**Kick-off: tabletop collaborative robot arm**

Small workshops, test labs and technical colleges keep asking our catalogue desk for a robot that works beside people without a fence. They want it to load machines and sort small parcels. We will develop a six-axis collaborative arm for them, delivered with a suction tool and the wrist camera we already buy in. Plan for 3,000 a year.

What it must do:
- Carry 3 kg at the tool flange at 500 mm reach, repeating within ±0.1 mm.
- Turn the first three axes at 180°/s and the last three at 360°/s. The last axis turns endlessly, the others ±360°.
- Lift smooth parcels of up to 1 kg with the suction tool, from 0.8 bar of vacuum through a 4 mm hose.
- Hold its load when the power fails, with no more than 15 mm of sag at the tool.
- Notice contact with a person and stop, to ISO 10218-1.
- Work indoors among dust and splashes, IP64.

What it must fit:
- Our bench stands: four M6 threads and two opposite 5 mm dowels on a 110 mm circle.
- Our carts: four M8 threads on a 140 mm square, with a base of at most 200 x 200 mm. First deliveries go on carts.
- Tools to ISO 9409-1-50-4-M6.
- Our control box: 48 V DC, at most 6 A lasting, RS-485. A typical program should draw about 100 W.

One person sets it up, so arm, mounting and tool may weigh 14 kg at most. The works cost, without control box, should stay under €6,000.

We machine, assemble and test in house. Regular suppliers cover sheet metal, forgings, springs, castings, extrusions, plastics, rubber, heat treatment, coatings, electronics and catalogue drive parts.

---

### What 3 kg at full stretch asks

The links are 243.65 mm from shoulder to elbow and 213.25 mm from elbow to wrist. The wrist puts the tool's axis another 85.35 mm out, so a tool pointing down reaches 542 mm.

The worst lever comes when both wrist offsets lie in the plane of swing: √(85.35² + 81.9²) = 118 mm. The payload alone then asks:
- shoulder: 3 × 9.81 × 0.575 = 17 N·m
- elbow: 3 × 9.81 × 0.332 = 10 N·m
- wrist 1: 3 × 9.81 × 0.118 = 3.5 N·m

The first row below adds the arm's own weight, as an estimate.

| N·m at the joint | Base, shoulder | Elbow | Wrists |
|---|---|---|---|
| Needed | 38 at the shoulder | 18 | 5.3 |
| Motor × 100 × 0.7 efficiency | 45 | 29 | 7 |
| Gear, average / repeated peak | 49 / 82 | 27 / 37 | 7.7 / 19 |
| Rated / controller's peak | 45 / 56 | 22 / 28 | 7 / 12 |
| Brake slips at | 71 | 35 | 11 |

### Six joints that each carry their own drive

| Choice | Taken | Rejected, and why |
|---|---|---|
| Motors | one in each joint | in the foot with belts: wrist belts would cross joints that turn ±360° |
| Reducer | strain wave, 100:1 | planetary: one arcminute of play is already 0.17 mm at 575 mm |
| Joint sizes | three: 90, 75 and 64 mm across | all small: 7 N·m against 38. All large: 0.27 kg more gear, motor and bearing in each wrist, or nearly 4 N·m of the shoulder's 7 N·m margin |
| Contact sensing | motor currents | a torque sensor in each joint: six more bought units against the cost aim |
| Last axis | slip ring | twisted wires: they cannot turn endlessly |

The cost aim also makes all sizes share the brake star, washers, pin, solenoid, encoders and wire-tube bearing.

Each housing is a T, with the output at one end, a cap at the other and a fixed port at the side. A crossed roller bearing carries the output. The large one has a static rating of 8.68 kN, and the 117 N·m of tilt in an emergency stop, worked out below, load it on its 68 mm mean diameter with 2 × 117 / 0.068 = 3.4 kN.

A slow steel tube with an 8 mm bore runs through the hollow motor shaft, so the wires never touch the fast shaft. It also turns the output encoder. One 18-bit step is 0.0014°, or 0.014 mm at 575 mm. A second encoder reads the motor, and two processors check each other.

### Stopping without power

A spring-applied disc brake would need a coil that holds back the full 105 N clutch spring. Here a pin rises between the arms of a star on the motor shaft, and its spring needs only 0.74 N to overcome. The star slips between two linings: 105 N × 0.35 × 2 × 9.6 mm = 0.71 N·m, or 71 N·m at the joint. The slip limits the jolt on the gear: with 15% tolerance and the gear's own friction it is 71 × 1.15 / 0.7 = 117 N·m, against the 147 N·m that the gear bears in an emergency stop. The elbow's 52 N spring slips at 35 N·m, and its jolt is 35 × 1.15 / 0.7 = 58 N·m against 71.

With 15% tolerance and 0.2 mm of wear, the large brake still holds about 54 N·m against 38, and the elbow's about 26 against 18. Springs of 85 and 38 N would leave about 45 and 19, too thin on estimated loads.

The six arms catch within 60° of motor turn, which is 0.6° at the joint. Shoulder, elbow and wrist 1 together sag 6.0 + 3.5 + 1.2 = 11 mm before the pins catch. Slip while weak, worn brakes stop the fall adds 0.6° × 0.7 × 38 / (54 − 0.7 × 38) = 0.58° at the shoulder, or 6 mm, and likewise 3 mm at the elbow and 1 mm at wrist 1: 21 mm in all.

Six solenoids on full voltage would draw 6 × 48² / 96 = 144 W, more than the whole power aim. They pull in on 48 V and hold on 15% of it, at about 0.5 W each.

### Links, seams and mounting

The upper arm is a 66 mm tube with a 58 mm bore, and the forearm is 54 over 48 mm. At those 117 N·m the upper tube sees 117,000 / 11,400 = 10 MPa, so stiffness sets its size. Under the payload its bending moves the tool about 0.03 mm.

At each seam a spigot is set in its socket with anaerobic sealant, clocked by a pin and held by radial screws. A PTFE ring and a rubber ring cover the screws.

The foot has the bench stand's pattern. A separate adapter plate takes it to the cart's square, so bench customers don't carry a larger foot.

### Materials and processes at 3,000 arms

| Pieces | Material | Process and what it asks |
|---|---|---|
| Housings | aluminium A356 | cast; 1.2 mm stock on machined ends, cored pockets with taper |
| Foot, elbow bend | aluminium A356 | gravity die cast, machined |
| Arm tubes, tool flange, end shields, stem holder | aluminium 6061-T6 | turned; milled where not round |
| Adapter and tool plates | aluminium 6061-T6 | milled |
| Output flanges | aluminium 7075-T6 | turned |
| Output hubs | 42CrMo4 | turned, bearing seats ground |
| Motor shafts; clamp and lock rings | steel C45 | turned; shafts ground |
| Wire tubes | stainless 304 | sawn, ground |
| Brake stars; friction washers | stainless 420; 304 | stamped; stars hardened and ground |
| Brake pins; stem | 42CrMo4 | turned; pins hardened |
| Pin springs | spring steel | coiled |
| Heat sink plates, bridges | aluminium 5052-H32 | cut from plate |
| Slip ring stay | stainless 304 | laser cut |
| Caps; wire guides | PP; PA6 | injection moulded, with draft |
| Gaskets; slide rings; flat rings | foam; PTFE; NBR | die cut; turned; moulded |
| Boards | FR4 | reflow soldered |

Gears, frameless motors, bearings, seals, encoder discs, solenoids, slip ring, suction cup and camera are bought.

### Wires, hose and tool

Four lines run from joint to joint: 48 V, ground and the RS-485 pair. AWG20 wire carries up to 6 A as far as the elbow. From there to wrist 3 each pole has two AWG24 wires and two 3 A contacts, so 5.5 A splits into 2.75 A each. Ties on both sides of each of the first five joints keep pull off the plugs.

The vacuum hose and camera cables run outside, tied to the arm tubes. A 20 mm cup would pull only 314 mm² × 0.08 N/mm² = 25 N. Swung at 180°/s and 0.54 m, a 1 kg parcel pulls sideways with 5.3 N; starting or braking at 5 m/s² makes that √(5.3² + 5²) = 7.3 N. At a friction of 0.5 and twofold safety this takes 2 × (10 + 7.3 / 0.5) = 49 N, so the cup is 30 mm across, 707 × 0.08 = 57 N. With a parcel on, the controller must keep starting and braking to 5 m/s², and the whole acceleration to 7.3 m/s²; this limit isn't in the model yet. Stops on contact and emergency stops are exempt: from 1.7 m/s, the arm would run on for 1.7² / (2 × 5) = 0.29 m. Such a hard stop may throw the parcel off, and this hazard to people stays open. The cup lets go at about (57 − 10) × 0.5 / 1 kg = 23 m/s² sideways; the braking of a hard stop has to be worked out against that, and if it is harder, the tool needs a larger cup or a second one.

### Building and servicing it

1. Build each joint on the bench. Motor and brake go in from the cap side, gear and output from the other. Thread and test its lead.
2. Set the base joint in the foot, plug its lead into the filter board from below, and bolt the foot to its plate.
3. Add the joints and links outward, with screws and rings at every seam, and plug and tie each lead as its joint goes on.
4. Close the caps.
5. Fit the tool, camera and hose.

Three screws open a cap to reach the drive board's plugs. Exchanging a joint is workshop work, because the seams are set with sealant.

### Check against the brief

| Target | Verdict |
|---|---|
| 3 kg payload | met with the load's centre at the flange, on estimated torques: 45 / 22 / 7 N·m rated against 38 / 18 / 5.3 |
| 500 mm reach | met, 542 mm |
| ±0.1 mm | to be tested |
| 180 and 360°/s | to be tested under load; motors turn at 3,000 and 6,000 rpm |
| ±360° | missed at the shoulder and elbow: no joint has a stop, but the 244 mm upper arm meets the cart's top 166 mm below its axis, and the folded forearm runs into the shoulder, so software limits both; the supplied tool's hose and cables limit the other axes too |
| Endless last axis | met by the bare arm; missed with the supplied tool, whose hose and camera cable limit it |
| 1 kg parcels | met, 57 N against 49 N in fast swings, once the controller limits acceleration; to be tested at full speed; open for hard stops, which may throw the parcel off |
| 15 mm sag | missed: 11 mm until the pins catch, and up to 10 mm of the brakes' slip on top |
| Contact, ISO 10218-1 | to be tested; gear friction blurs the force read from currents, so the least contact they can notice has to be worked out first; if that is too hard on a person, the joints need torque sensors |
| IP64 | to be tested |
| Stand, cart and tool patterns | met: holes for four M6 and two 5 mm dowels on 110 mm; for four M8 on a 140 mm square; four M6 threads and a 6 mm pin on 50 mm |
| Base 200 x 200 mm | met, 170 x 170 mm |
| 14 kg | met, 12.45 kg |
| 6 A lasting, about 100 W typical | to be tested, with the control box's power limit set to 6 A lasting |
| €6,000 | not costed, so all pieces and the assembly have to be priced before release; shared parts and current sensing serve it |

Two more weak spots remain. At 3,000 rpm a gap in the star passes the pin in about 2 ms, and the pin rises only some 0.3 mm in that time. It may chatter until the shaft slows. A falling arm won't slow by itself, so each drive board must short its motor's windings through contacts that close without power, which also slows a fall from rest. The braking current, its jolt on the gear, the sag that is left and the contacts' room on the wrists' small boards have to be worked out. The single cup also can't use the arm's 3 kg; heavier work needs another gripper.

The model that follows doesn't have the shorting contacts yet. Next, with all five holding up its release:
1. Rework the drive boards, then cut the power at rest and at full speed, with 3 kg on.
2. Set the controller's limit on acceleration, swing 1 kg on the cup at full speed, and work out the braking of hard stops.
3. Ask the buyer: may software limit shoulder and elbow, and the supplied tool the other axes, even the endless one?
4. Work out the least contact that the motor currents can notice.
5. Price all pieces and the assembly.

design.py (build123d, millimetres) builds the pieces and their assembly, and ends with product, the parts list, where each made piece names the folder of its shop programs. Its other words: bodies: what moves as one, the first standing still; joins: how the copies of a body hold; joints: a tree, each at 0 in the pose drawn; stops: copies that meet at the end of a range; couples: gears, screws, belts and cables; followers: pushed along until they touch; springs: their two ends; cables: drawn only; order: each copy with the way it comes from, and how far; show: about six seconds of the product at work; stands: false if it is held, hung or bolted down; mounted: what a wall, door or bench holds; yearly: how many are made in a year; spec: the ratings, loads, sizes and flows of such a product; drives: what moves each axis; tools: tool points with their payload; harnesses: wires and cables with their ends, holds and runs, cut to length. Part 1 of 3:

FILE: design.py
"""Six-axis collaborative arm (3 kg, 500 mm reach) on its adapter plate, with a suction tool and a wrist camera."""
import functools
import math

from build123d import *


# Links
SHOULDER_HEIGHT = 151.9
UPPER_ARM = 243.65
FOREARM = 213.25
ELBOW_OFFSET = 92.85  # with the joints' own offsets, axis 5 lies 112.35 beside axis 1
TOOL_FACE = 81.9
SWING = 360  # each way, from the controller's zero; no axis has a stop, and the program keeps the links apart

BASE_TURN = 56  # of the shoulder's axis, from +x
ARM_LEAN = 12  # of the upper arm, back from upright
FOREARM_DIP = 21.5  # below level
TOOL_TURN = 190

# Fits and threads; every screw, nut and ring goes in with threadlocker
SLIP = 0.04  # spigots and pilots, off the shaft
BOND = 0.06  # glue gap on the diameter
PRESS = 0.01  # bearing seats
LEAD_IN = 0.4
EDGE_BREAK = 0.4  # on cut edges that a hand meets
CAST_STOCK = 1.2
PITCH = {2: 0.4, 2.5: 0.45, 3: 0.5, 4: 0.7, 5: 0.8, 6: 1.0, 8: 1.25, 10: 1.5, 12: 1.5}
CLEARANCE = {2.5: 2.9, 3: 3.4, 4: 4.5, 5: 5.5, 6: 6.6, 8: 9.0}
CAP_HEAD = {3: (5.5, 3, 2.5), 4: (7, 4, 3), 5: (8.5, 5, 4), 6: (10, 6, 5)}  # ISO 4762: across, high, key
BUTTON_HEAD = {2.5: (4.7, 1.4, 1.5), 3: (5.7, 1.65, 2), 4: (7.6, 2.2, 2.5)}  # ISO 7380

# Seams: a spigot set in its socket with anaerobic sealant, a keying pin, radial screws, a slit PTFE slide ring and a flat rubber ring over it
SEAM_GAP, SEAM_CHAMFER = 0.5, 0.5
NECK_STEP, NECK_CUTTER = 1.5, 12
KEY_PRESS, KEY_PLAY, KEY_SUNK = 0.03, 0.02, 0.5  # of the pin in its seat, in its slot and under the neck's face
SLIDE_RING, SLIT = 0.7, 1.0
FLAT_RING, RING_STRETCH, RING_BEAD = 1.0, 0.02, (1.0, 0.3)  # the rubber ring fills the seam from shoulder to shoulder; its beads' bore is moulded 2% undersize

# Caps
CAP_WALL = 2.0
CAP_DRAFT = 1.5
CAP_BEAD = (0.8, 3.5)  # proud of the housing, high
CAP_FLOOR = 1.8  # under the screw heads
GASKET = 2.5  # closed-cell foam
GASKET_GAP = 1.7  # squeezed by a third
POST_ANGLES = (48, 180, -48)  # from the port

# Sizes that all six drives share
PILOT, NIP = 2.0, 0.2  # hub and flange clamp the main bearing's inner ring even when it is 0.12 under its width
HUB_LIP = 2.0  # of pre-hardened bar; it bears the pull of the hub screws, class 12.9: M3 at 2, M4 at 4.5 and M5 at 9 Nm
TUBE_D, TUBE_BORE = 9.0, 8.0
SHAFT_D, SHAFT_BORE, SHAFT_SHOULDER = 15.0, 10.0, 16.8
NOSE_D, NOSE_FLAT = 14.0, 6.4
FINE_PITCH = 0.75
WEB_GAP, SPRING_LIP, PRELOAD_SPRING = 0.5, 1.0, 1.5  # the spring holds the shaft back against the end shield, so thrust can only open the encoder's gap
SHIELD, SHIELD_FLOOR, SHIELD_RECESS, SHIELD_PLAY, POST_POCKET = 7.0, 3.0, 24.0, 0.05, 9.0
STANDOFF, STUD, PILLAR_STUD = 10.0, 10.0, 6.0
HEAT_PLATE, HEAT_PLATE_BORE = 2.0, 31.5
SPACER = 3.0
BOARD, BOARD_BORE = 1.6, 11.0
WIRE_SLOT, LEAD_SLOT = 12.0, 6.0
LEAD_ANGLE, BRAKE_ANGLE = -114, 114
THERMAL_PAD, PAD_ANGLE, PAD_RADIUS = (9.0, 14.0, 2.5), -143, 20.5  # the transistors squeeze it to 2

# Encoders: each magnet has a master track of 32 pole pairs, 26.08 across, and a nonius track 3.6 inside it, to suit the iC-MU
ENCODER_D, SENSOR_RADIUS, ENCODER_GAP = 30.0, 11.24, 1.4  # the gap is to the board; the sensor takes 1 of it
ENCODER_SEAT, ENCODER_FIT = 12.0, 0.03
ENCODER_RING, ENCODER_SHIM = 2.0, (18, 0.3)  # the shim is picked, 0.1 to 0.5, by a depth gauge that stands on the board's spacers
ENCODER_DISC, ENCODER_HUB = 1.5, 2.8  # the disc is bonded while it rests on a feeler strip over its sensor

# Brake clutch: a hardened star between two lined washers that are keyed to the shaft, on a long-travel spring under a circlip
CLUTCH_FLATS, CLUTCH_PLAY = 13.6, 0.1
WASHER_D, WASHER, LINING_BORE, LINING = 22.0, 1.0, 16.0, 0.5
STAR_D, STAR_HUB, STAR, STAR_ARM, STAR_ARMS = 40.0, 23.0, 1.5, 4.0, 6
BRAKE_SPRING, BRAKE_SPRING_D = 3.0, (15.6, 19.6)  # fitted height; bore and outside
CIRCLIP, CIRCLIP_GROOVE = 1.0, (14.3, 1.1)  # DIN 471

# Brake pin: it has one guide and a spring of its own; the solenoid's rod only presses on its head
PIN_RADIUS, PIN_D, PIN_HEAD, PIN_HOLLOW, PIN_STROKE = 22.0, 4.0, (7.5, 1.5), 2.5, 2.0
PIN_BUSH, PIN_VENT = (5.5, 6.0), 1.2
PIN_SPRING_D, PIN_SPRING_WIRE, PIN_SPRING_COILS, PIN_SPRING_FREE = 2.3, 0.2, 12, 11.0  # 0.44 N set, 0.74 N released; pin and plunger weigh 0.035 N
SOLENOID_D, SOLENOID, SOLENOID_THREAD = 13.0, 16.0, (6, 0.5)
PLUNGER_D, PLUNGER, PLUNGER_ROD = 6.0, 8.0, 2.5

# Bridge over the output encoder: it carries the wire tube's bearing and the guide that the wires are tied to
TUBE_BEARING = (9, 14, 3)  # 679
BRIDGE_POST, BRIDGE, BRIDGE_HUB, BRIDGE_ARM, BRIDGE_EYE = 5.0, 3.0, 20.0, 5.0, 3.5
GUIDE, GUIDE_D, GUIDE_BORE, GUIDE_SCREW = 2.5, 16.0, 5.8, (-18, 0)
GUIDE_TONGUE, GUIDE_TIE = (14.5, 3.0), 11.5
TUBE_BUSH = (6, 11, 4)  # bore, flange, length
SLIP_RING_D, SLIP_RING, SLIP_SPINDLE, SLIP_FLATS = 7.9, 14.0, 4.0, 3.0
STAY, STAY_WIDTH = 1.0, 7.0


class JointSize:
    """One of the three sizes of joint. Its frame: origin where the port's axis meets its own, +z to the cap, +x to the port."""

    def __init__(self, name, **sizes):
        self.name = name
        vars(self).update(sizes)
        self.r = self.d / 2
        self.neck_r = self.r - NECK_STEP
        self.head_d = BUTTON_HEAD[self.screw][0] // 1 + 1
        self.head_r = self.neck_r - BUTTON_HEAD[self.screw][1] - 0.25
        self.screw_z = self.head_d / 2 + 0.3
        self.room_r = self.r - 3
        self.board_r = self.room_r - 1
        self.wire_r = self.room_r - 3
        self.slot_x = self.motor_d / 2 + 3
        self.thread = max(self.bearing[1] + 2, self.seal[1] + 9)
        self.pilot_r = self.bearing[0] / 2 - 3
        self.eye_r = (self.post + BRIDGE_EYE) / 2
        self.key_seat = self.key[0] - KEY_PRESS
        self.key_depth = self.spigot / 2 + self.key[1] + KEY_SUNK - self.neck_r
        self.lip_r, self.boss_r = self.motor_bearing[1] / 2 - 1.8, self.motor_bearing[1] / 2 + 2.4
        self.coil_r = (self.gap_d / 2 + 1.3, self.motor_d / 2 - 1.8)
        # Heights along the axis, from the output to the cap
        self.end = -self.seat + self.neck + SEAM_GAP
        self.bearing_z = self.end + self.lock
        self.bearing_top = self.bearing_z + self.bearing[2]
        self.hub_top = self.bearing_top + HUB_LIP
        self.boss_z = self.bearing_z + self.hub
        self.clamp_z = self.boss_z + self.boss
        self.clamp_top = self.clamp_z + self.boss_screw
        self.recess_z = self.clamp_top - self.hub_screw
        self.gear_top = self.boss_z + self.gear
        self.preload_z = self.gear_top + WEB_GAP + SPRING_LIP
        self.front_z = self.preload_z + PRELOAD_SPRING
        self.front_top = self.front_z + self.motor_bearing[2]
        self.stack_z = self.front_top + 2
        self.stack_top = self.stack_z + self.stack
        self.ledge = self.stack_top + self.coil + 1
        self.rear_top = self.ledge + 1.5
        self.rear_z = self.rear_top - self.motor_bearing[2]
        self.deck = self.ledge + SHIELD_FLOOR
        self.shield_top = self.ledge + SHIELD
        self.clutch_z = self.deck + 0.5
        self.star_z = self.clutch_z + 2 * WASHER + BRAKE_SPRING + LINING
        self.circlip_z = self.star_z + STAR + LINING + WASHER
        self.plate_z = self.deck + STANDOFF
        self.board_z = self.plate_z + HEAT_PLATE + SPACER
        self.ring_z = self.board_z - ENCODER_GAP - ENCODER_RING
        self.shaft_top = self.ring_z + ENCODER_RING - 0.2
        self.board_top = self.board_z + BOARD
        self.steady_z = self.board_top + ENCODER_GAP + ENCODER_HUB
        self.tube_top = self.steady_z + TUBE_BEARING[2]
        self.bridge_top = self.board_top + BRIDGE_POST + BRIDGE
        self.pillar_top = self.bridge_top + self.pillar
        self.rim_plane = Plane(Pos(0, 0, self.rim) * Rot(0, -self.slope, 0))


# First row: the outside. The other rows: seam, main bearing, gear, motor, brake and posts
LARGE = JointSize("Large", d=90, seat=65.85, port=54, neck=9.5, rim=28, slope=20, top=56, crown=9, post_r=37,
                  spigot=77, screw=4, screws=10, screw_length=10, key=(5, 12), bearing=(60, 76, 8), lock=6, seal=(65, 73, 5),
                  gear_d=70, gear=29, spline=7.5, spline_pcd=62, spline_screws=16, spline_screw=12, teeth_d=50.8,
                  boss_d=32, boss=3, boss_bore=16, boss_pcd=24, boss_screws=8, boss_screw=5, hub_screw=20, hub=2.5,
                  motor_d=60, stack=14, coil=4.5, gap_d=43, rotor_bore=33, motor_bearing=(15, 24, 5), preload=(19.6, 23.7, 0.35), brake_spring=0.35, post=3, pillar=12)
MEDIUM = JointSize("Medium", d=75, seat=55.35, port=43, neck=7, rim=27, slope=17, top=55, crown=7, post_r=29.5,
                   spigot=64, screw=3, screws=8, screw_length=8, key=(4, 10), bearing=(40, 65, 10), lock=5, seal=(50, 58, 4),
                   gear_d=60, gear=12.5, spline=5, spline_pcd=54, spline_screws=8, spline_screw=10, teeth_d=43.2,
                   boss_d=27, boss=2.5, boss_bore=11, boss_pcd=19.5, boss_screws=8, boss_screw=4, hub_screw=25, hub=11.5,
                   motor_d=50, stack=14, coil=4, gap_d=35, rotor_bore=26, motor_bearing=LARGE.motor_bearing, preload=LARGE.preload, brake_spring=0.3, post=3, pillar=12)
SMALL = JointSize("Small", d=64, seat=49.35, port=36, neck=7, rim=26, slope=11, top=46, crown=5, post_r=25,
                  spigot=53, screw=3, screws=6, screw_length=8, key=(4, 10), bearing=(30, 55, 10), lock=5, seal=(40, 47, 4),
                  gear_d=50, gear=11, spline=4.5, spline_pcd=44, spline_screws=6, spline_screw=10, teeth_d=35.6,
                  boss_d=23, boss=2, boss_bore=11, boss_pcd=17, boss_screws=9, boss_screw=3, hub_screw=25, hub=11.5,
                  motor_d=40, stack=8, coil=3.6, gap_d=25.5, rotor_bore=17, motor_bearing=(15, 21, 4), preload=(17.4, 20.7, 0.25), brake_spring=0.2, post=2.5, pillar=6)

# Adapter plate and foot
PLATE_SIDE, PLATE, PLATE_BOLTS, PLATE_CORNER = 170, 14, 140, 4
PLATE_COUNTERBORE = (15, 8.5)
FOOT_D, FOOT_BAND = 128, 22
FOOT_SEAT = SHOULDER_HEIGHT - LARGE.seat
FOOT_PCD, FOOT_PAD, FOOT_POCKET, FOOT_LIP = 110, 24, 12, 8
FOOT_PIN, FOOT_PIN_SEAT, FOOT_PIN_DEPTH = 5, 5.02, 7
FOOT_ROOM, FOOT_LEDGE, FOOT_THROAT = 88, 44, 68
CABLE_D, CABLE_Z, BUSH_THREAD, BUSH_SEAT, BUSH_FACE = 7.0, 11, 12, 62.5, 16
FILTER_WIDTH, FILTER_SCREW, FILTER_THREAD = 30, 38, 6.5
EARTH_SCREWS, EARTH_THREAD = [(10, 38), (-10, 38)], 8.5  # for the earth core and for the screen
FOOT_SEAL, FOOT_GROOVE = (93, 2), (2.7, 1.5)  # O-ring to the plate: bore and cord; its groove: wide and deep

# Arm tubes and elbow bend
UPPER_TUBE, UPPER_BORE = 66, 58
FORE_TUBE, FORE_BORE = 54, 48
SPIGOT_WALL = 6
BEND_SEAT = ELBOW_OFFSET - MEDIUM.seat
BEND_PORT, BEND_WALL = 43, 7.5
UPPER_LENGTH = UPPER_ARM - LARGE.port - MEDIUM.port
FORE_LENGTH = FOREARM - BEND_PORT - SMALL.port

# Tool flange: ISO 9409-1-50-4-M6
FLANGE_D, FLANGE_PCD, FLANGE_RECESS, FLANGE_PIN = 63, 50, (31.5, 6), (6, 6.5)
FLANGE_SEAT = TOOL_FACE - SMALL.seat
FLANGE_THREAD = 9
FLANGE_ROOM, FLANGE_FLOOR = 40, 13
SOCKET_Z, SOCKET_SEAT, SOCKET_FLAT, SOCKET_BLEND = 17, 29.5, 17, 2  # M8 connector, IEC 61076-2-104
TOOL_BOARD_D, TOOL_BOARD_SCREW, TOOL_BOARD_THREAD = 38, 15.5, 4

# Suction tool and camera
TOOL_PLATE, TOOL_ARM, TOOL_ARM_WIDTH, TOOL_PILOT = 9, 66, 44, 3
HOLDER_D, HOLDER_NECK, HOLDER, HOLDER_THREAD, HOLDER_PORT = 30, 18, 18, 10, 5.5
STEM_D, STEM, STEM_THREAD, AIR_WAY = 8, 58, 7, 4
CUP_NUT, CUP_BELLOWS, CUP_LIP, CUP_D = 8, 20, 9, 30
CAMERA_SCREW = (50, 12)
TIE_WIDTH, TIE, DRESS_D = 4.8, 1.2, 6.0

TO_X = Location(Plane((0, 0, 0), (0, 0, 1), (1, 0, 0)))  # lays a z axis along x
FLIP = Rot(180, 0, 0)
UP = (Align.CENTER, Align.CENTER, Align.MIN)


# ---------------------------------------------------------------- Shared features

def polar(radius, angle):
    return radius * math.cos(math.radians(angle)), radius * math.sin(math.radians(angle))


def bolt_circle(pcd, count):
    """Evenly spaced places, the first half a step from +x."""
    return [polar(pcd / 2, (k + 0.5) * 360 / count) for k in range(count)]


def posts(j):
    return [polar(j.post_r, angle) for angle in POST_ANGLES]


def at_height(points, z, down=False):
    return [Pos(x, y, z) * (FLIP if down else Pos()) for x, y in points]


def chamfered(profile):
    """The corners (r, z) of a turned profile; a third number is the chamfer that takes that corner's place."""
    points = []
    for before, (r, z, *size), after in zip(profile[-1:] + profile[:-1], profile, profile[1:] + profile[:1]):
        if not size:
            points.append((r, z))
            continue
        for near in (before, after):
            share = size[0] / math.dist((r, z), near[:2])
            points.append((r + (near[0] - r) * share, z + (near[1] - z) * share))
    return points


def half_section(profile):
    with BuildSketch(Plane.XZ) as section:
        with BuildLine():
            Polyline(chamfered(profile), close=True)
        make_face()
    return section.sketch


def turned(profile):
    with BuildPart() as piece:
        revolve(half_section(profile), Axis.Z)
    return piece.part


def ring_profile(bore, outside, z0, z1):
    return [(bore / 2, z0), (outside / 2, z0), (outside / 2, z1), (bore / 2, z1)]


def drilled(d, depth):
    """The room of a hole, down from z = 0."""
    return turned(ring_profile(0, d, -depth, 0))


def tapped(d, depth):
    """The room of a blind tapped hole: the tap drill goes three pitches past the thread."""
    core, floor = (d - PITCH[d]) / 2, -depth - 3 * PITCH[d]
    return turned([(0, floor), (core, floor), (core, -depth), (d / 2, -depth), (d / 2, 0), (0, 0)])


def reamed(d, depth):
    """The room of a blind reamed hole, with the drill's hole beyond it."""
    return turned([(0, -depth - 0.6), (d / 2 - 0.1, -depth - 0.6), (d / 2 - 0.1, -depth), (d / 2, -depth), (d / 2, 0), (0, 0)])


def seam_screws(j, radius=None):
    """The radial screws of a seam whose socket floor is z = 0, with z pointing outward."""
    return [Rot(0, 0, (k + 0.5) * 360 / j.screws) * Pos(radius or j.head_r, 0, j.screw_z) * TO_X for k in range(j.screws)]


def seam_hole(j):
    """The room of a seam screw: a flat across the neck for its head, and the clearance hole."""
    with BuildPart() as room:
        with BuildSketch(Plane.YZ.offset(-j.screw_z)):
            with Locations((0, NECK_CUTTER / 2)):
                SlotCenterToCenter(j.head_d, NECK_CUTTER)
        extrude(amount=j.neck + 1)
        add(drilled(CLEARANCE[j.screw], 4))
    return room.part


def seam_key(j):
    """Where the keying pin leaves the spigot, between two screws, with z pointing outward."""
    return Pos(j.spigot / 2, 0, j.neck / 2) * TO_X


def key_slot_floor(j):
    return (j.neck - j.key[0]) / 2 - 0.2


def key_slot(j):
    """The slot in a socket's neck that the keying pin slides into"""
    with BuildPart() as room:
        with Locations((j.spigot / 2 - 1, 0, key_slot_floor(j))):
            Box(j.r - j.spigot / 2, j.key[0] + KEY_PLAY, j.neck, align=(Align.MIN, Align.CENTER, Align.MIN))
    return room.part


@functools.cache
def socket_cut(j):
    """What is machined away at a socket: its bore, the neck for the rings, the screw holes with their flats and the pin's slot."""
    bore, far = j.spigot / 2, j.neck + 3
    with BuildPart() as cut:
        revolve(half_section([(0, 0), (bore, 0), (bore, j.neck, LEAD_IN), (j.neck_r, j.neck), (j.neck_r, 0), (j.r + 1, 0), (j.r + 1, far), (0, far)]), Axis.Z)
        with Locations(seam_screws(j)):
            add(seam_hole(j))
        add(key_slot(j))
    return cut.part


def socket_profile(j, z):
    """The same socket as corners of a turned profile, from the outside inward."""
    return [(j.neck_r, z), (j.neck_r, z + j.neck), (j.spigot / 2, z + j.neck, LEAD_IN), (j.spigot / 2, z)]


def port_seam(j):
    return Pos(j.port, 0, 0) * TO_X


# ---------------------------------------------------------------- Housings, caps and rings

def port_blend(j):
    """The side port, which flows into the barrel: tight in the crotch, broad on the flanks."""
    radius, rows = j.r - 0.25, []
    for k in range(36):
        y, z = polar(radius, 10 * k)
        crease = math.sqrt(j.r ** 2 - y ** 2)
        width = 3.2 + 0.4 * j.r * (y / radius) ** 2
        rise = width * z / math.hypot(z, 0.45 * radius)
        rows.append([(j.port + j.neck + CAST_STOCK, y, z), (crease + width, y, z), (crease + width / 4 - 0.3, y, z + rise / 4),
                     (crease - 0.4, y, z + rise), (-j.r / 8, 0.8 * y, 0.8 * z)])
    mouth, start, middle, end, buried = (Wire([Edge.make_spline([Vector(p) for p in ring], periodic=True, parameters=list(range(37)))]) for ring in zip(*rows))
    bands = [Shell.make_loft(rings).face() for rings in ((mouth, start), (start, middle, end), (end, buried))]
    return Solid(Shell([Face(mouth), *bands, Face(buried)]))


@functools.cache
def housing_skin(j):
    """The housing's outside as cast."""
    with BuildPart() as skin:
        with Locations(Pos(0, 0, j.end - CAST_STOCK) * Rot(0, 0, 180)):
            Cylinder(j.r, j.top - j.end, align=UP)
        add(port_blend(j))
        split(bisect_by=j.rim_plane.offset(CAST_STOCK), keep=Keep.BOTTOM)
    return skin.part


def port_pocket(j, reach):
    """The cored room behind the port's socket; the barrel's wall runs on through it"""
    floor, mouth, taper = 0.62 * j.r, j.spigot / 2 - 2.5, math.tan(math.radians(3))
    barrel = [(0, -j.d), (j.r, -j.d), (j.r, j.bearing_top), (j.gear_d / 2 + 3.5, j.bearing_top + 6), (j.gear_d / 2 + 3.5, j.ledge - 16), (j.r, j.ledge - 10), (j.r, j.d), (0, j.d)]
    with BuildPart() as pocket:
        with Locations(Pos(floor, 0, 0) * TO_X):
            Cone(mouth - (j.port - floor) * taper, mouth + reach * taper, j.port - floor + reach, align=UP)
        revolve(half_section(barrel), Axis.Z, mode=Mode.SUBTRACT)
    return pocket.part


def wall_pockets(j):
    """Two cored pockets between the stator's seat and the outer wall"""
    inner, outer = j.motor_d / 2 + 2.5, j.room_r - CAST_STOCK - 1
    with BuildPart() as pockets:
        with BuildSketch(Plane.XY.offset(j.ledge + 1.5)):
            for start in (POST_ANGLES[0] + 16, POST_ANGLES[1] + 16):
                SlotArc(Edge.make_circle((inner + outer) / 2, start_angle=start, end_angle=start + 100), outer - inner)
        extrude(amount=-10, taper=3)
        fillet(pockets.edges().group_by(Axis.Z)[0], 1.5)
    return pockets.part


def housing_bores(j):
    """The turned inside, from the output end: lock ring thread, main bearing, gear, motor bearing, stator and end shield."""
    coil_floor, seat = j.stack_z - j.coil - 1, (j.motor_d + BOND) / 2
    web, pocket, boss_top = j.gear_top + WEB_GAP, j.motor_bearing[1] / 2, j.front_top - 0.5
    return [(0, j.end - 3), (j.r + 1, j.end - 3), (j.r + 1, j.end), (j.thread / 2, j.end), (j.thread / 2, j.bearing_z + 1.2),
            (j.bearing[1] / 2, j.bearing_z + 1.2, LEAD_IN), (j.bearing[1] / 2, j.bearing_top), (j.gear_d / 2, j.bearing_top, LEAD_IN),
            (j.gear_d / 2, j.gear_top), (j.teeth_d / 2 + 1, j.gear_top), (j.teeth_d / 2 + 1, web), (j.lip_r, web),
            (j.lip_r, j.preload_z), (pocket, j.preload_z), (pocket, boss_top, LEAD_IN),
            (j.boss_r - 0.3, boss_top), (j.boss_r, coil_floor, 0.5), (seat - 1.4, coil_floor, 0.5), (seat - 1, j.stack_z),
            (seat, j.stack_z), (seat, j.ledge, LEAD_IN), (j.room_r, j.ledge), (j.room_r, j.top), (0, j.top)]


def make_housing(j):
    with BuildPart() as housing:
        add(housing_skin(j))
        split(bisect_by=j.rim_plane, keep=Keep.BOTTOM)
        with Locations(port_seam(j)):
            add(socket_cut(j), mode=Mode.SUBTRACT)
        add(port_pocket(j, 1), mode=Mode.SUBTRACT)
        add(wall_pockets(j), mode=Mode.SUBTRACT)
        revolve(half_section(housing_bores(j)), Axis.Z, mode=Mode.SUBTRACT)
        chamfer(housing.faces().sort_by(Axis.Z)[0].outer_wire().edges(), SEAM_CHAMFER)
        with BuildSketch(Plane.YZ.offset(j.slot_x)):  # the wires' way from the port to the cap
            with Locations((0, sum(wire_slot(j)) / 2)):
                SlotCenterToCenter(wire_slot(j)[1] - wire_slot(j)[0], WIRE_SLOT, rotation=90)
        extrude(amount=j.port - j.slot_x, mode=Mode.SUBTRACT)
        with Locations(at_height(bolt_circle(j.spline_pcd, j.spline_screws), j.gear_top, down=True)):
            add(tapped(3, j.spline_screw - j.spline + 1), mode=Mode.SUBTRACT)
        with Locations(at_height(posts(j), j.ledge)):
            add(tapped(j.post, STUD - SHIELD_FLOOR + 1), mode=Mode.SUBTRACT)
    return housing.part


def wire_slot(j):
    """The heights of the wire slot's two centres."""
    return 1, j.spigot / 2 - 4 - WIRE_SLOT / 2


def cap_dome(j, inset):
    """The cap's outside, or its inside, as a half section that runs on below the sloping rim."""
    low = j.rim - j.r * math.tan(math.radians(j.slope))
    taper, edge = math.tan(math.radians(CAP_DRAFT)), j.top - 0.8 - inset
    with BuildSketch(Plane.XZ) as section:
        with BuildLine():
            corner = (j.r - inset - (edge - low) * taper, edge)
            Polyline((0, j.top - inset), (0, low - 6), (j.r - inset + 6 * taper, low - 6), corner)
            TangentArc((0, j.top - inset), corner, tangent=(1, 0))
        make_face()
        fillet(section.vertices().sort_by_distance(corner)[0], j.crown - inset)
    return section.sketch


def cap_skin(j):
    """The cap's outside, with its bead and the wells and holes of its screws."""
    seat = j.rim_plane.offset(GASKET_GAP)
    well, hole = BUTTON_HEAD[j.post][0] / 2 + 0.4, CLEARANCE[j.post] / 2
    screw_well = turned([(0, -CAP_FLOOR), (hole, -CAP_FLOOR), (hole + 0.05, 0), (well, 0), (well + 0.3, 9), (0, 9)])
    with BuildPart() as skin:
        Cone(j.r + CAP_BEAD[0] + 0.4, j.r + CAP_BEAD[0] - 0.4, j.top, align=UP)
        split(bisect_by=seat.offset(CAP_BEAD[1]), keep=Keep.BOTTOM)
        fillet(skin.faces().sort_by(Axis.Z)[-1].edges(), 0.7)
        revolve(cap_dome(j, 0), Axis.Z)
        split(bisect_by=seat, keep=Keep.TOP)
        with Locations(at_height(posts(j), j.pillar_top + CAP_FLOOR)):
            add(screw_well, mode=Mode.SUBTRACT)
    return skin.part


def cap_room(j):
    """The room inside the cap, less the three bosses that rest on the pillars."""
    with BuildPart() as room:
        revolve(cap_dome(j, CAP_WALL), Axis.Z)
        with BuildSketch(Plane.XY.offset(j.pillar_top)):
            with Locations([Rot(0, 0, angle) * Pos(j.post_r + 4, 0) for angle in POST_ANGLES]):
                SlotCenterToCenter(8, BUTTON_HEAD[j.post][0] + 3.2)
        extrude(amount=10, taper=-2, mode=Mode.SUBTRACT)
    return room.part


def make_cap(j):
    with BuildPart() as cap:
        add(cap_skin(j))
        add(cap_room(j), mode=Mode.SUBTRACT)
    return cap.part


def make_gasket(j):
    stretch = 1 / math.cos(math.radians(j.slope))
    with BuildPart() as gasket:
        with BuildSketch():
            Ellipse(j.r * stretch, j.r)
            Ellipse(j.room_r * stretch, j.room_r, mode=Mode.SUBTRACT)
        extrude(amount=GASKET)
    return gasket.part


def slide_ring_profile(j):
    return ring_profile(2 * j.neck_r, 2 * (j.neck_r + SLIDE_RING), 0, j.neck + 0.2)


def make_slide_ring(j):
    with BuildPart() as ring:
        revolve(half_section(slide_ring_profile(j)), Axis.Z)
        Box(j.r, SLIT, 3 * j.neck, align=(Align.MIN, Align.CENTER, Align.CENTER), mode=Mode.SUBTRACT)
    return ring.part


def flat_ring_profile(j):
    """As moulded; it rides on two sealing beads, which stretch it"""
    seat, width, (root, tip) = j.neck_r + SLIDE_RING, j.neck + SEAM_GAP, RING_BEAD
    inner, crest, outer = seat - 0.1, seat * (1 - RING_STRETCH), seat + FLAT_RING
    beads = [corner for z in (width - root, root) for corner in ((inner, z + root / 2), (crest, z + tip / 2), (crest, z - tip / 2), (inner, z - root / 2))]
    return [(inner, 0), (outer, 0, 0.25), (outer, width, 0.25), (inner, width), *beads]


def make_flat_ring(j):
    return turned(flat_ring_profile(j))


# ---------------------------------------------------------------- Plate, foot, tubes, bend and tool flange

FOOT_BOLTS = bolt_circle(FOOT_PCD, 4)
FOOT_PINS = [(FOOT_PCD / 2, 0), (-FOOT_PCD / 2, 0)]
FOOT_LIPS = [Rot(0, 0, angle) * Pos(FOOT_D / 2, 0, FOOT_PAD + FOOT_LIP + 1) * TO_X for angle in range(45, 360, 90)]
CART_BOLTS = bolt_circle(PLATE_BOLTS * math.sqrt(2), 4)
FILTER_SCREWS = [(side * FILTER_SCREW, 0) for side in (1, -1)]
CABLE_SEAT = Rot(0, 0, -90) * Pos(BUSH_SEAT, 0, CABLE_Z) * TO_X


def make_adapter_plate():
    with BuildPart() as plate:
        with BuildSketch():
            RectangleRounded(PLATE_SIDE, PLATE_SIDE, PLATE_CORNER)
        extrude(amount=PLATE)
        chamfer(plate.edges().group_by(Axis.Z)[-1], 1)
        chamfer(plate.edges().group_by(Axis.Z)[0], EDGE_BREAK)
        with Locations(at_height(CART_BOLTS, PLATE)):
            CounterBoreHole(CLEARANCE[8] / 2, PLATE_COUNTERBORE[0] / 2, PLATE_COUNTERBORE[1])
        chamfer([rim.edge() for rim in plate.faces().sort_by(Axis.Z)[-1].inner_wires()], EDGE_BREAK)
        with Locations(FOOT_BOLTS):
            Hole(6 / 2)
        with Locations(FOOT_PINS):
            Hole(FOOT_PIN / 2)
    return plate.part


def foot_profile():
    return [(FOOT_ROOM / 2, 0, 0.5), (FOOT_D / 2, 0, 0.5), (FOOT_D / 2, FOOT_BAND), (LARGE.r, FOOT_SEAT - 5), (LARGE.r, FOOT_SEAT),
            *socket_profile(LARGE, FOOT_SEAT), (FOOT_THROAT / 2, FOOT_SEAT), (FOOT_THROAT / 2, FOOT_LEDGE), (FOOT_ROOM / 2, FOOT_LEDGE)]


def blended(profile, blends):
    """A half section with the corners of the given numbers rounded."""
    with BuildSketch(Plane.XZ) as section:
        with BuildLine():
            Polyline(chamfered(profile), close=True)
        make_face()
        for corner, radius in blends.items():
            fillet(section.vertices().sort_by_distance(profile[corner][:2])[0], radius)
    return section.sketch


def foot_section():
    return blended(foot_profile(), {2: 25, 3: 25})


def pin_slot():
    """The second pin only clocks the foot"""
    with BuildSketch() as slot:
        with Locations(FOOT_PINS[1]):
            SlotCenterToCenter(1, FOOT_PIN_SEAT)
    return slot.sketch


def make_foot():
    with BuildPart() as foot:
        revolve(foot_section(), Axis.Z)
        with Locations((0, 0, FOOT_SEAT)):
            add(key_slot(LARGE), mode=Mode.SUBTRACT)
            with Locations(seam_screws(LARGE)):
                add(seam_hole(LARGE), mode=Mode.SUBTRACT)
        revolve(half_section(ring_profile(sum(FOOT_SEAL) - FOOT_GROOVE[0], sum(FOOT_SEAL) + FOOT_GROOVE[0], 0, FOOT_GROOVE[1])), Axis.Z, mode=Mode.SUBTRACT)
        with Locations(FOOT_LIPS):  # the knife edge where a counterbore leaves the flare is drilled away
            add(drilled(FOOT_LIP, 8), mode=Mode.SUBTRACT)
        with Locations(at_height(FOOT_BOLTS, FOOT_PAD)):
            Cylinder(FOOT_POCKET / 2, FOOT_SEAT, align=UP, mode=Mode.SUBTRACT)
            add(drilled(CLEARANCE[6], FOOT_PAD), mode=Mode.SUBTRACT)
        with Locations(at_height(FOOT_PINS[:1], 0, down=True)):
            add(reamed(FOOT_PIN_SEAT, FOOT_PIN_DEPTH), mode=Mode.SUBTRACT)
        extrude(pin_slot(), amount=FOOT_PIN_DEPTH, mode=Mode.SUBTRACT)
        with Locations(at_height(EARTH_SCREWS, FOOT_LEDGE, down=True)):
            add(tapped(4, EARTH_THREAD), mode=Mode.SUBTRACT)
        with Locations(at_height(FILTER_SCREWS, FOOT_LEDGE, down=True)):
            add(tapped(3, FILTER_THREAD), mode=Mode.SUBTRACT)
        with Locations(CABLE_SEAT):
            Cylinder(BUSH_FACE / 2, 5, align=UP, mode=Mode.SUBTRACT)
            add(drilled(BUSH_THREAD, BUSH_THREAD), mode=Mode.SUBTRACT)
            add(drilled(BUSH_THREAD - PITCH[BUSH_THREAD], 24), mode=Mode.SUBTRACT)
    return foot.part


def tube_section(first, last, length, outside, bore):
    """An arm tube between two sockets: a spigot and a flare at each end, and a thinner wall between them."""
    def end(j, z, way):
        spigot, collar, flare = (j.spigot - SLIP) / 2, j.neck + SEAM_GAP, j.r - outside / 2
        inner = min(j.spigot / 2 - SPIGOT_WALL, bore / 2)
        outer = [(spigot, z, LEAD_IN), (spigot, z + way * collar), (j.r - 0.2, z + way * collar), (j.r - 0.2, z + way * (collar + 2)), (outside / 2, z + way * (collar + 2 + flare))]
        relief = [(inner, z + way * 12), (bore / 2, z + way * 22)] if inner < bore / 2 else []
        return outer, [(inner, z, 0.5), *relief]
    (out_a, in_a), (out_b, in_b) = end(first, 0, 1), end(last, length, -1)
    return blended(out_a + out_b[::-1] + in_b + in_a[::-1], {4: 6, 5: 6})


UPPER_ARM_TUBE = (LARGE, MEDIUM, UPPER_LENGTH, UPPER_TUBE, UPPER_BORE, 0)
FOREARM_TUBE = (SMALL, SMALL, FORE_LENGTH, FORE_TUBE, FORE_BORE, 180)


def tube_seams(first, last, length, turn):
    """The second seam's keying pin lies so far round from the first one's."""
    return (first, Pos()), (last, Pos(0, 0, length) * FLIP * Rot(0, 0, turn))


def arm_tube(first, last, length, outside, bore, turn):
    with BuildPart() as tube:
        revolve(tube_section(first, last, length, outside, bore), Axis.Z)
        for j, seam in tube_seams(first, last, length, turn):
            with Locations([seam * place for place in seam_screws(j)]):
                add(drilled(j.screw, 14), mode=Mode.SUBTRACT)
            with Locations(seam * seam_key(j)):
                add(drilled(j.key_seat, 11), mode=Mode.SUBTRACT)
    return tube.part


def make_upper_arm_tube():
    return arm_tube(*UPPER_ARM_TUBE)


def make_forearm_tube():
    return arm_tube(*FOREARM_TUBE)


BEND_SEAMS = ((MEDIUM, Pos(0, 0, BEND_SEAT)), (SMALL, Pos(BEND_PORT, 0, 0) * TO_X))


def bend_body(inset, beyond):
    """The elbow bend's outside, or its room: circles fanned about the inner corner, narrowing from the elbow to the forearm, and a straight at each end."""
    throat = BEND_PORT - MEDIUM.r
    with BuildPart() as body:
        for angle in range(0, 91, 15):
            radius = SMALL.r + (MEDIUM.r - SMALL.r) * math.cos(math.radians(angle)) ** 2
            with BuildSketch(Plane(Pos(BEND_PORT, 0, BEND_SEAT) * Rot(0, -angle, 0) * Pos(-throat - radius, 0, 0))):
                Circle(radius - inset)
        loft()
        extrude(body.faces().filter_by(GeomType.PLANE), amount=beyond)
    return body.part


def make_elbow_bend():
    with BuildPart() as bend:
        add(bend_body(0, SMALL.neck + CAST_STOCK))
        for j, seam in BEND_SEAMS:
            with Locations(seam):
                add(socket_cut(j), mode=Mode.SUBTRACT)
        add(bend_body(BEND_WALL, 2), mode=Mode.SUBTRACT)
    return bend.part


FLANGE_BOLTS = bolt_circle(FLANGE_PCD, 4)
FLANGE_PINS = [(0, FLANGE_PCD / 2)]
TOOL_BOARD_SCREWS = [(TOOL_BOARD_SCREW, 0), (-TOOL_BOARD_SCREW, 0)]
TOOL_SOCKET = Rot(0, 0, 90) * Pos(SOCKET_SEAT, 0, SOCKET_Z) * TO_X


def tool_flange_profile():
    recess, deep = FLANGE_RECESS
    return [(0, deep), (recess / 2, deep), (recess / 2, 0, 0.5), (FLANGE_D / 2, 0, 1), (FLANGE_D / 2, FLANGE_SEAT), *socket_profile(SMALL, FLANGE_SEAT),
            (FLANGE_ROOM / 2, FLANGE_SEAT), (FLANGE_ROOM / 2, FLANGE_FLOOR), (0, FLANGE_FLOOR)]


def make_tool_flange():
    with BuildPart() as flange:
        revolve(half_section(tool_flange_profile()), Axis.Z)
        with Locations((0, 0, FLANGE_SEAT)):
            add(key_slot(SMALL), mode=Mode.SUBTRACT)
            with Locations(seam_screws(SMALL)):
                add(seam_hole(SMALL), mode=Mode.SUBTRACT)
        with Locations(at_height(FLANGE_BOLTS, 0, down=True)):
            add(tapped(6, FLANGE_THREAD), mode=Mode.SUBTRACT)
        with Locations(at_height(FLANGE_PINS, 0, down=True)):
            add(reamed(*FLANGE_PIN), mode=Mode.SUBTRACT)
        with Locations(at_height(TOOL_BOARD_SCREWS, FLANGE_FLOOR)):
            add(tapped(2.5, TOOL_BOARD_THREAD), mode=Mode.SUBTRACT)
        with BuildSketch(Plane.YZ):
            with Locations((SOCKET_SEAT, SOCKET_Z)):
                RectangleRounded(SOCKET_FLAT, SOCKET_FLAT, SOCKET_BLEND, align=(Align.MIN, Align.CENTER))
        extrude(amount=FLANGE_D / 2, both=True, mode=Mode.SUBTRACT)
        with Locations(TOOL_SOCKET):
            add(drilled(8, 11), mode=Mode.SUBTRACT)
    return flange.part


# ---------------------------------------------------------------- Made pieces inside a joint

def hub_holes(j):
    return bolt_circle(j.boss_pcd, j.boss_screws)


def seam_thread(j):
    """How deep a spigot is tapped."""
    return j.screw_length - (j.head_r - j.spigot / 2) + 1.5


def output_flange_profile(j):
    spigot, recess, floor = (j.spigot - SLIP) / 2, j.boss_pcd / 2 + j.boss_screw + 1, j.bearing_z - PILOT - NIP
    bore, face = TUBE_D / 2 + 0.1, -j.seat + j.neck
    return [(bore, j.recess_z), (recess, j.recess_z), (recess, -j.seat, 0.8), (spigot, -j.seat, LEAD_IN), (spigot, face), (j.seal[0] / 2, face),
            (j.seal[0] / 2, j.bearing_z, 0.3), (j.pilot_r, j.bearing_z, 0.3), (j.pilot_r, floor), (bore, floor, 0.3)]


def make_output_flange(j):
    with BuildPart() as flange:
        revolve(half_section(output_flange_profile(j)), Axis.Z)
        with Locations(at_height(hub_holes(j), j.bearing_top)):
            Hole(CLEARANCE[j.boss_screw] / 2)
        with Locations((0, 0, -j.seat)), Locations(seam_screws(j, j.spigot / 2)):
            add(tapped(j.screw, seam_thread(j)), mode=Mode.SUBTRACT)
        with Locations(Pos(0, 0, -j.seat) * seam_key(j)):
            add(reamed(j.key_seat, j.key_depth), mode=Mode.SUBTRACT)
    return flange.part


def output_hub_profile(j):
    """The flexspline's boss sits in a well; the large joint's long cup reaches down into it too, through the main bearing."""
    bore, seat, pilot, low = TUBE_D / 2 + 0.1, (j.bearing[0] + PRESS) / 2, j.pilot_r - SLIP / 2, j.bearing_z - PILOT
    wall, land = j.teeth_d / 2 + 1.5, j.boss_d / 2 + 0.5
    well = [(wall, j.hub_top, LEAD_IN), (wall, j.boss_z + 1.5), (land, j.boss_z + 1.5)] if j is LARGE else [(land, j.hub_top)]
    return [(bore, low), (pilot, low, LEAD_IN), (pilot, j.bearing_z + 0.3), (seat, j.bearing_z + 0.3, LEAD_IN), (seat, j.bearing_top), (seat + 3, j.bearing_top),
            (seat + 3, j.hub_top, 0.3), *well, (land, j.boss_z), (j.boss_bore / 2, j.boss_z, 0.3), (j.boss_bore / 2, j.boss_z - PILOT), (bore, j.boss_z - PILOT)]


def make_output_hub(j):
    with BuildPart() as hub:
        revolve(half_section(output_hub_profile(j)), Axis.Z)
        with Locations(at_height(hub_holes(j), j.boss_z)):
            Hole(CLEARANCE[j.boss_screw] / 2)
    return hub.part


def clamp_ring_profile(j):
    """Its nose centres the flexspline on the hub."""
    bore, nose, tip = (TUBE_D + BOND) / 2, (j.boss_bore - SLIP) / 2, j.boss_z - PILOT + 0.3
    return [(bore, tip, 0.2), (nose, tip, 0.3), (nose, j.clamp_z), (j.boss_d / 2, j.clamp_z, 0.3), (j.boss_d / 2, j.clamp_top), (bore, j.clamp_top)]


def make_clamp_ring(j):
    with BuildPart() as ring:
        revolve(half_section(clamp_ring_profile(j)), Axis.Z)
        with Locations(at_height(hub_holes(j), j.clamp_top)):
            Hole(j.boss_screw / 2)
    return ring.part


def wire_tube_profile(j):
    seat = (TUBE_D + PRESS / 2) / 2
    return [(TUBE_BORE / 2, j.recess_z, 0.25), (seat, j.recess_z), (seat, j.tube_top), (TUBE_BORE / 2, j.tube_top, 0.25)]


def make_wire_tube(j):
    return turned(wire_tube_profile(j))


def lock_ring_profile(j):
    seat, floor = j.seal[1] / 2, j.end + j.seal[2]
    return [(seat, j.end, 0.3), (j.thread / 2, j.end, 0.5), (j.thread / 2, j.bearing_z, 0.5), (seat - 1, j.bearing_z), (seat - 1, floor), (seat, floor)]


def spanner_holes(j):
    return bolt_circle((j.seal[1] + j.thread - 1) / 2, 4)


def make_lock_ring(j):
    """Screws into the housing onto the main bearing's outer ring, and carries the seal."""
    with BuildPart() as ring:
        revolve(half_section(lock_ring_profile(j)), Axis.Z)
        with Locations(at_height(spanner_holes(j), j.end, down=True)):
            add(drilled(2, 2.5), mode=Mode.SUBTRACT)
    return ring.part


def motor_shaft_profile(j):
    nose, seat, shoulder, drum = (NOSE_D - SLIP) / 2, (SHAFT_D + PRESS) / 2, SHAFT_SHOULDER / 2, (j.rotor_bore - BOND) / 2
    clutch, tail = (SHAFT_D - SLIP) / 2, (ENCODER_SEAT - ENCODER_FIT) / 2
    start, front, collar, step = j.gear_top - j.spline, j.front_top, j.stack_z - 0.5, j.ring_z - ENCODER_SHIM[1]
    behind = [(drum, j.stack_top + 0.5, LEAD_IN), (shoulder, j.stack_top + 0.5), (shoulder, j.rear_z)] if drum > shoulder + 1 else [(drum, j.rear_z, 0.3)]
    return [(SHAFT_BORE / 2, start), (nose, start, 0.3), (nose, j.gear_top), (seat, j.gear_top, 0.2), (seat, front), (shoulder, front), (shoulder, front + 0.5),
            (drum + 1, front + 0.5), (drum + 1, collar), (drum, collar), *behind, (seat, j.rear_z), (seat, j.deck - 0.5), (clutch, j.deck), (clutch, step, 0.2),
            (tail, step), (tail, j.shaft_top, 0.3), (SHAFT_BORE / 2, j.shaft_top)]


def circlip_groove(j):
    top = j.circlip_z + CIRCLIP
    return ring_profile(CIRCLIP_GROOVE[0], SHAFT_D, top - CIRCLIP_GROOVE[1], top)


def make_motor_shaft(j):
    with BuildPart() as shaft:
        revolve(half_section(motor_shaft_profile(j)), Axis.Z)
        revolve(half_section(circlip_groove(j)), Axis.Z, mode=Mode.SUBTRACT)
        with Locations((NOSE_FLAT, 0, j.gear_top)):  # the flat drives the wave generator
            Box(3, NOSE_D, j.spline, align=(Align.MIN, Align.CENTER, Align.MAX), mode=Mode.SUBTRACT)
        with Locations((0, 0, j.clutch_z)), PolarLocations(CLUTCH_FLATS / 2, 2):  # two flats key the brake's washers
            Box(3, SHAFT_D, j.shaft_top - j.clutch_z, align=(Align.MIN, Align.CENTER, Align.MIN), mode=Mode.SUBTRACT)
    return shaft.part


def notches(j, wires_from, leads_from):
    """The ways past a disc: (angle, inner radius, width) for the wires between the joints and for the motor's leads."""
    return [(0, wires_from, WIRE_SLOT), (LEAD_ANGLE, leads_from, LEAD_SLOT)]


def shield_notches(j):
    return notches(j, j.slot_x, sum(j.coil_r) / 2 - 2.5)


def board_notches(j):
    return notches(j, j.wire_r - 3.5, j.wire_r - 2)


def post_pockets(j):
    return [(angle, j.post_r - POST_POCKET / 2, POST_POCKET) for angle in POST_ANGLES]


def drive_sockets(j):
    """Plug, place and angle of the row of pins of each socket on a drive board: to the port, to the wire tube, motor and brake."""
    to_port = ("JST PHD 2x4", 18.8, -7.5, 90) if j is SMALL else ("Nano-Fit 2x2", 21.5, -9, 90)
    to_tube = ("Nano-Fit 2x2", 28, 7.5, 90) if j is LARGE else ("JST PHD 2x4", 18.8 if j is SMALL else 22.3, 6.5, 90)
    motor = ("JST XA 3", 5.2, -19.5, 0) if j is SMALL else ("Nano-Fit 3", 5.2, 10.5 - j.board_r, 0)
    return {"J1": to_port, "J2": to_tube, "J3": motor, "J4": ("JST GH 2", 7, 21, 90)}


def notch_sketch(ways):
    with BuildSketch() as sketch:
        for angle, inner, width in ways:
            with Locations(Rot(0, 0, angle) * Pos(inner + 20, 0)):
                RectangleRounded(40, width, 2.5)
    return sketch.sketch


def end_shield_profile(j):
    rim, seat, recess = j.room_r - SHIELD_PLAY / 2, j.motor_bearing[1] / 2, SHIELD_RECESS / 2
    return [(seat, j.rear_z, LEAD_IN), (j.boss_r, j.rear_z, 0.3), (j.boss_r, j.ledge), (rim, j.ledge, LEAD_IN), (rim, j.shield_top),
            (recess, j.shield_top, LEAD_IN), (recess, j.deck), (j.lip_r + 0.6, j.deck), (j.lip_r + 0.6, j.rear_top), (seat, j.rear_top)]


BRAKE_PIN = polar(PIN_RADIUS, BRAKE_ANGLE)


def make_end_shield(j):
    with BuildPart() as shield:
        revolve(half_section(end_shield_profile(j)), Axis.Z)
        extrude(notch_sketch(shield_notches(j)), amount=j.top, mode=Mode.SUBTRACT)
        with BuildSketch(Plane.XY.offset(j.deck)):
            add(notch_sketch(post_pockets(j)))
        extrude(amount=SHIELD, mode=Mode.SUBTRACT)
        with Locations(posts(j)):
            Hole(CLEARANCE[j.post] / 2)
        with Locations((*BRAKE_PIN, j.shield_top)):
            CounterBoreHole(PIN_VENT / 2, PIN_BUSH[0] / 2, PIN_BUSH[1])
    return shield.part


def make_heat_plate(j):
    with BuildPart() as plate:
        with BuildSketch():
            Circle(j.board_r + 0.5)
            Circle(HEAT_PLATE_BORE / 2, mode=Mode.SUBTRACT)
            add(notch_sketch(board_notches(j)), mode=Mode.SUBTRACT)
        extrude(amount=HEAT_PLATE)
        with Locations(posts(j)):
            Hole(CLEARANCE[j.post] / 2)
        with Locations(BRAKE_PIN):
            Hole(SOLENOID_THREAD[0] / 2)
    return plate.part


def make_drive_board(j):
    with BuildPart() as board:
        with BuildSketch():
            Circle(j.board_r)
            Circle(BOARD_BORE / 2, mode=Mode.SUBTRACT)
            add(notch_sketch(board_notches(j)), mode=Mode.SUBTRACT)
            with Locations(Rot(0, 0, BRAKE_ANGLE) * Pos(PIN_RADIUS, 0)):
                Circle(SOLENOID_D / 2 + 0.5, mode=Mode.SUBTRACT)
                if j is SMALL:
                    Rectangle(12, SOLENOID_D + 1, align=(Align.MIN, Align.CENTER), mode=Mode.SUBTRACT)
        extrude(amount=BOARD)
        with Locations(posts(j)):
            Hole(j.post / 2 + 0.1)
    return board.part


def make_bridge(j):
    """It finds its place on the wire tube's bearing before the pillars clamp it; the bearing's outer ring can slide in it."""
    with BuildPart() as bridge:
        with BuildSketch() as outline:
            Circle(BRIDGE_HUB / 2)
            with Locations([Rot(0, 0, angle) * Pos(j.post_r / 2, 0) for angle in POST_ANGLES]):
                Rectangle(j.post_r, BRIDGE_ARM)
            with Locations(posts(j)):
                Circle(j.eye_r)
            fillet([corner for edge in outline.edges().filter_by(GeomType.LINE) for corner in edge.vertices()], 2)
        extrude(amount=BRIDGE)
        Hole(TUBE_BEARING[1] / 2)
        with Locations(posts(j)):
            Hole(CLEARANCE[j.post] / 2)
        with Locations(GUIDE_SCREW):
            Hole(2.5 / 2)
    return bridge.part


def make_wire_guide():
    """A bell mouth that stands still in the end of the turning wire tube, with a tongue for the cable tie."""
    (length, width), bore, spigot, pilot = GUIDE_TONGUE, GUIDE_BORE / 2, TUBE_BORE / 2 - 0.25, TUBE_BEARING[1] / 2 - 0.1
    with BuildPart() as guide:
        with BuildSketch():
            Circle(GUIDE_D / 2)
            with Locations((GUIDE_SCREW[0] / 2, 0)):
                SlotCenterToCenter(-GUIDE_SCREW[0], STAY_WIDTH)
            Rectangle(length - 1, width, align=(Align.MIN, Align.CENTER))
            with Locations((length - 0.75, 0)):  # the horns keep the tie on
                SlotCenterToCenter(width + 1, 1.5, rotation=90)
        extrude(amount=GUIDE, taper=1)
        revolve(half_section([(0, -GUIDE), (spigot - 0.05, -GUIDE), (spigot, -0.5), (pilot - 0.02, -0.5), (pilot, 0), (0, 0)]), Axis.Z)
        revolve(half_section([(0, -GUIDE), (bore, -GUIDE), (bore + 0.1, GUIDE), (0, GUIDE)]), Axis.Z, mode=Mode.SUBTRACT)
        fillet(guide.faces().sort_by(Axis.Z)[-1].inner_wires()[0].edges(), GUIDE + 0.5)
        with Locations(GUIDE_SCREW):
            Cone(CLEARANCE[2.5] / 2, CLEARANCE[2.5] / 2 + 0.05, GUIDE, align=UP, mode=Mode.SUBTRACT)
    return guide.part


def make_brake_star():
    with BuildPart() as star:
        with BuildSketch() as outline:
            Circle(STAR_HUB / 2)
            with PolarLocations(STAR_D / 4, STAR_ARMS):
                Rectangle(STAR_D / 2, STAR_ARM)
            fillet(outline.vertices(), 1)
            Circle((SHAFT_D + CLUTCH_PLAY) / 2, mode=Mode.SUBTRACT)
        extrude(amount=STAR)
    return star.part


def make_friction_washer():
    with BuildPart() as washer:
        with BuildSketch():
            Circle(WASHER_D / 2)
            with BuildSketch(mode=Mode.SUBTRACT):
                Circle((SHAFT_D + CLUTCH_PLAY) / 2)
                Rectangle(CLUTCH_FLATS + CLUTCH_PLAY, WASHER_D, mode=Mode.INTERSECT)
        extrude(amount=WASHER)
    return washer.part


def brake_pin_profile():
    """Released, the head rests on the end shield (z = 0); without power the spring inside lifts it between the star's arms."""
    stem, hollow, (across, high), tip = (PIN_D - SLIP) / 2, PIN_HOLLOW / 2, PIN_HEAD, 0.1 - PIN_BUSH[1]
    return [(hollow, tip), (stem, tip, 0.2), (stem, 0), (across / 2, 0), (across / 2, high, 0.2), (0, high), (0, 0), (hollow, 0)]


def make_brake_pin():
    return turned(brake_pin_profile())


def make_brake_pin_spring():
    return turned(ring_profile(PIN_SPRING_D - 2 * PIN_SPRING_WIRE, PIN_SPRING_D, 0, PIN_BUSH[1]))

def make_slip_ring_stay():
    with BuildPart() as stay:
        with BuildSketch():
            with Locations((GUIDE_SCREW[0] / 2, 0)):
                SlotCenterToCenter(-GUIDE_SCREW[0], STAY_WIDTH)
            with Locations((1.5, 0)):  # the fork takes the spindle's flats
                Rectangle(2 * SLIP_SPINDLE, SLIP_FLATS + 0.3, mode=Mode.SUBTRACT)
        extrude(amount=STAY)
        with Locations(GUIDE_SCREW):
            Hole(CLEARANCE[2.5] / 2)
    return stay.part


# The arm cable's plug has one row and the base joint's has two, so neither fits the other's socket
FILTER_SOCKETS = {"J1": ("Nano-Fit 1x4", -14, -5, 0), "J2": ("Nano-Fit 2x2", 14, -5, 0)}
TOOL_SOCKETS = {"J1": ("JST GH 4", 0, -13, 0), "J2": ("JST GH 8", 0, 5, 0)}
TOOL_PINS = (("AI2", "white"), ("AI3", "brown"), ("DI1", "green"), ("DI0", "yellow"), ("+24V", "grey"), ("DO1", "pink"), ("DO0", "blue"), ("GND", "red"))


def make_filter_board():
    with BuildPart() as board:
        with BuildSketch():
            Rectangle(FOOT_ROOM, FILTER_WIDTH)
            Circle(FOOT_ROOM / 2 - 1.5, mode=Mode.INTERSECT)
        extrude(amount=BOARD)
        with Locations(FILTER_SCREWS):
            Hole(1.6)
        with BuildSketch():
            with Locations((0, 4 - FILTER_WIDTH / 2)):  # for a cable tie
                SlotOverall(6, 2)
        extrude(amount=BOARD, mode=Mode.SUBTRACT)
    return board.part


def make_tool_board():
    with BuildPart() as board:
        Cylinder(TOOL_BOARD_D / 2, BOARD, align=UP)
        extrude(notch_sketch([(90, 11, WIRE_SLOT)]), amount=BOARD, mode=Mode.SUBTRACT)  # for the connector's leads
        with Locations(TOOL_BOARD_SCREWS):
            Hole(1.35)
    return board.part


# ---------------------------------------------------------------- Made pieces of the tool

CAMERA_SCREWS = [(CAMERA_SCREW[0], side * CAMERA_SCREW[1]) for side in (1, -1)]


def tool_plate_outline():
    with BuildSketch() as outline:
        Circle(FLANGE_D / 2)
        Rectangle(TOOL_ARM, TOOL_ARM_WIDTH, align=(Align.MIN, Align.CENTER))
        fillet(outline.vertices().filter_by(lambda v: abs(v.Y) > 1), 11)
    return outline.sketch


def make_tool_plate():
    """Mates with the flange to ISO 9409-1-50-4-M6."""
    with BuildPart() as plate:
        extrude(tool_plate_outline(), amount=-TOOL_PLATE)
        chamfer(plate.edges().filter_by(Plane.XY), EDGE_BREAK)
        Cylinder((FLANGE_RECESS[0] - SLIP) / 2, TOOL_PILOT, align=UP)
        chamfer(plate.edges().group_by(Axis.Z)[-1], LEAD_IN)
        Hole(HOLDER_THREAD / 2)
        with Locations(FLANGE_BOLTS):
            Hole(CLEARANCE[6] / 2)
        with Locations(FLANGE_PINS):
            Hole(FLANGE_PIN[0] / 2 + 0.01)
        with Locations(CAMERA_SCREWS):
            Hole(CLEARANCE[4] / 2)
    return plate.part


HOSE_PORT = Rot(0, 0, 180) * Pos(HOLDER_D / 2 - 1, 0, -HOLDER_PORT) * TO_X


def stem_holder_profile():
    stud, core = HOLDER_THREAD / 2, (STEM_D - PITCH[STEM_D]) / 2
    return [(0, -3), (core, -3), (core, STEM_THREAD + 2 - HOLDER), (STEM_D / 2, STEM_THREAD + 2 - HOLDER), (STEM_D / 2, -HOLDER), (HOLDER_NECK / 2, -HOLDER, 1), (HOLDER_NECK / 2, -13),
            (HOLDER_D / 2, -11), (HOLDER_D / 2, 0, 0.5), (stud - 1, 0), (stud - 1, 2.5), (stud, 2.5), (stud, TOOL_PLATE + 1, 1), (0, TOOL_PLATE + 1)]


def make_stem_holder():
    with BuildPart() as holder:
        revolve(half_section(stem_holder_profile()), Axis.Z)
        with Locations(HOSE_PORT):
            Cylinder(5, 3, align=UP, mode=Mode.SUBTRACT)
            add(drilled(5, 6), mode=Mode.SUBTRACT)
            add(drilled(5 - PITCH[5], HOLDER_D / 2 - 1), mode=Mode.SUBTRACT)
    return holder.part


def stem_profile():
    return [(AIR_WAY / 2, -STEM - STEM_THREAD), (STEM_D / 2, -STEM - STEM_THREAD, 0.7), (STEM_D / 2, STEM_THREAD, 0.7), (AIR_WAY / 2, STEM_THREAD)]


def make_stem():
    return turned(stem_profile())


# ---------------------------------------------------------------- Bought parts

def screw(d, length, head):
    """The face that bears on the work is z = 0."""
    across, high, key = head[d]
    crown = [(across / 2, high, 0.1 * d)] if head is CAP_HEAD else [(across / 2, 0.2 * high), (0.38 * across, 0.7 * high), (0.62 * key, high)]
    with BuildPart() as piece:
        revolve(half_section([(0, -length), (d / 2, -length, 0.12 * d), (d / 2, 0), (across / 2, 0), *crown, (0, high)]), Axis.Z)
        with BuildSketch(Plane.XY.offset(high)):
            RegularPolygon(key / 2, 6, major_radius=False)
        extrude(amount=-0.55 * high, mode=Mode.SUBTRACT)
    return piece.part


def make_cap_screw(d, length):
    return screw(d, length, CAP_HEAD)


def make_button_screw(d, length):
    return screw(d, length, BUTTON_HEAD)


def make_dowel(d, length):
    return turned([(0, 0), (d / 2, 0, d / 10), (d / 2, length, d / 10), (0, length)])


def standoff_thread(height):
    return min(5.2, height - 1)


def make_standoff(d, height, stud=STUD):
    with BuildPart() as standoff:
        with BuildSketch():
            RegularPolygon((d + 2.5) / 2, 6, major_radius=False, rotation=30)
        extrude(amount=height)
        add(drilled(d, stud))
        with Locations((0, 0, height)):
            add(drilled(d, standoff_thread(height)), mode=Mode.SUBTRACT)
    return standoff.part


def make_spacer(d):
    return turned(ring_profile(d + 0.2, d + 2.5, 0, SPACER))


def make_ball_ring(sizes, outer):
    """A ring of a ball bearing; the balls are one ridge on the inner ring, and the seals belong to the outer one."""
    bore, rim, width = sizes[0] / 2, sizes[1] / 2, sizes[2]
    land = (rim - bore) * 0.3
    balls = [(bore + land, 0.28 * width), (rim - land, 0.4 * width), (rim - land, 0.6 * width), (bore + land, 0.72 * width)]
    if outer:
        return turned([(bore + land + 0.06, 0.3), (rim - 1.4 * land, 0.3), (rim - 1.4 * land, 0), (rim, 0, 0.2), (rim, width, 0.2), (rim - 1.4 * land, width),
                       (rim - 1.4 * land, width - 0.3), (bore + land + 0.06, width - 0.3), *[(r + 0.06, z) for r, z in balls[::-1]]])
    return turned([(bore, 0, 0.2), (bore + land, 0), *balls, (bore + land, width), (bore, width, 0.2)])
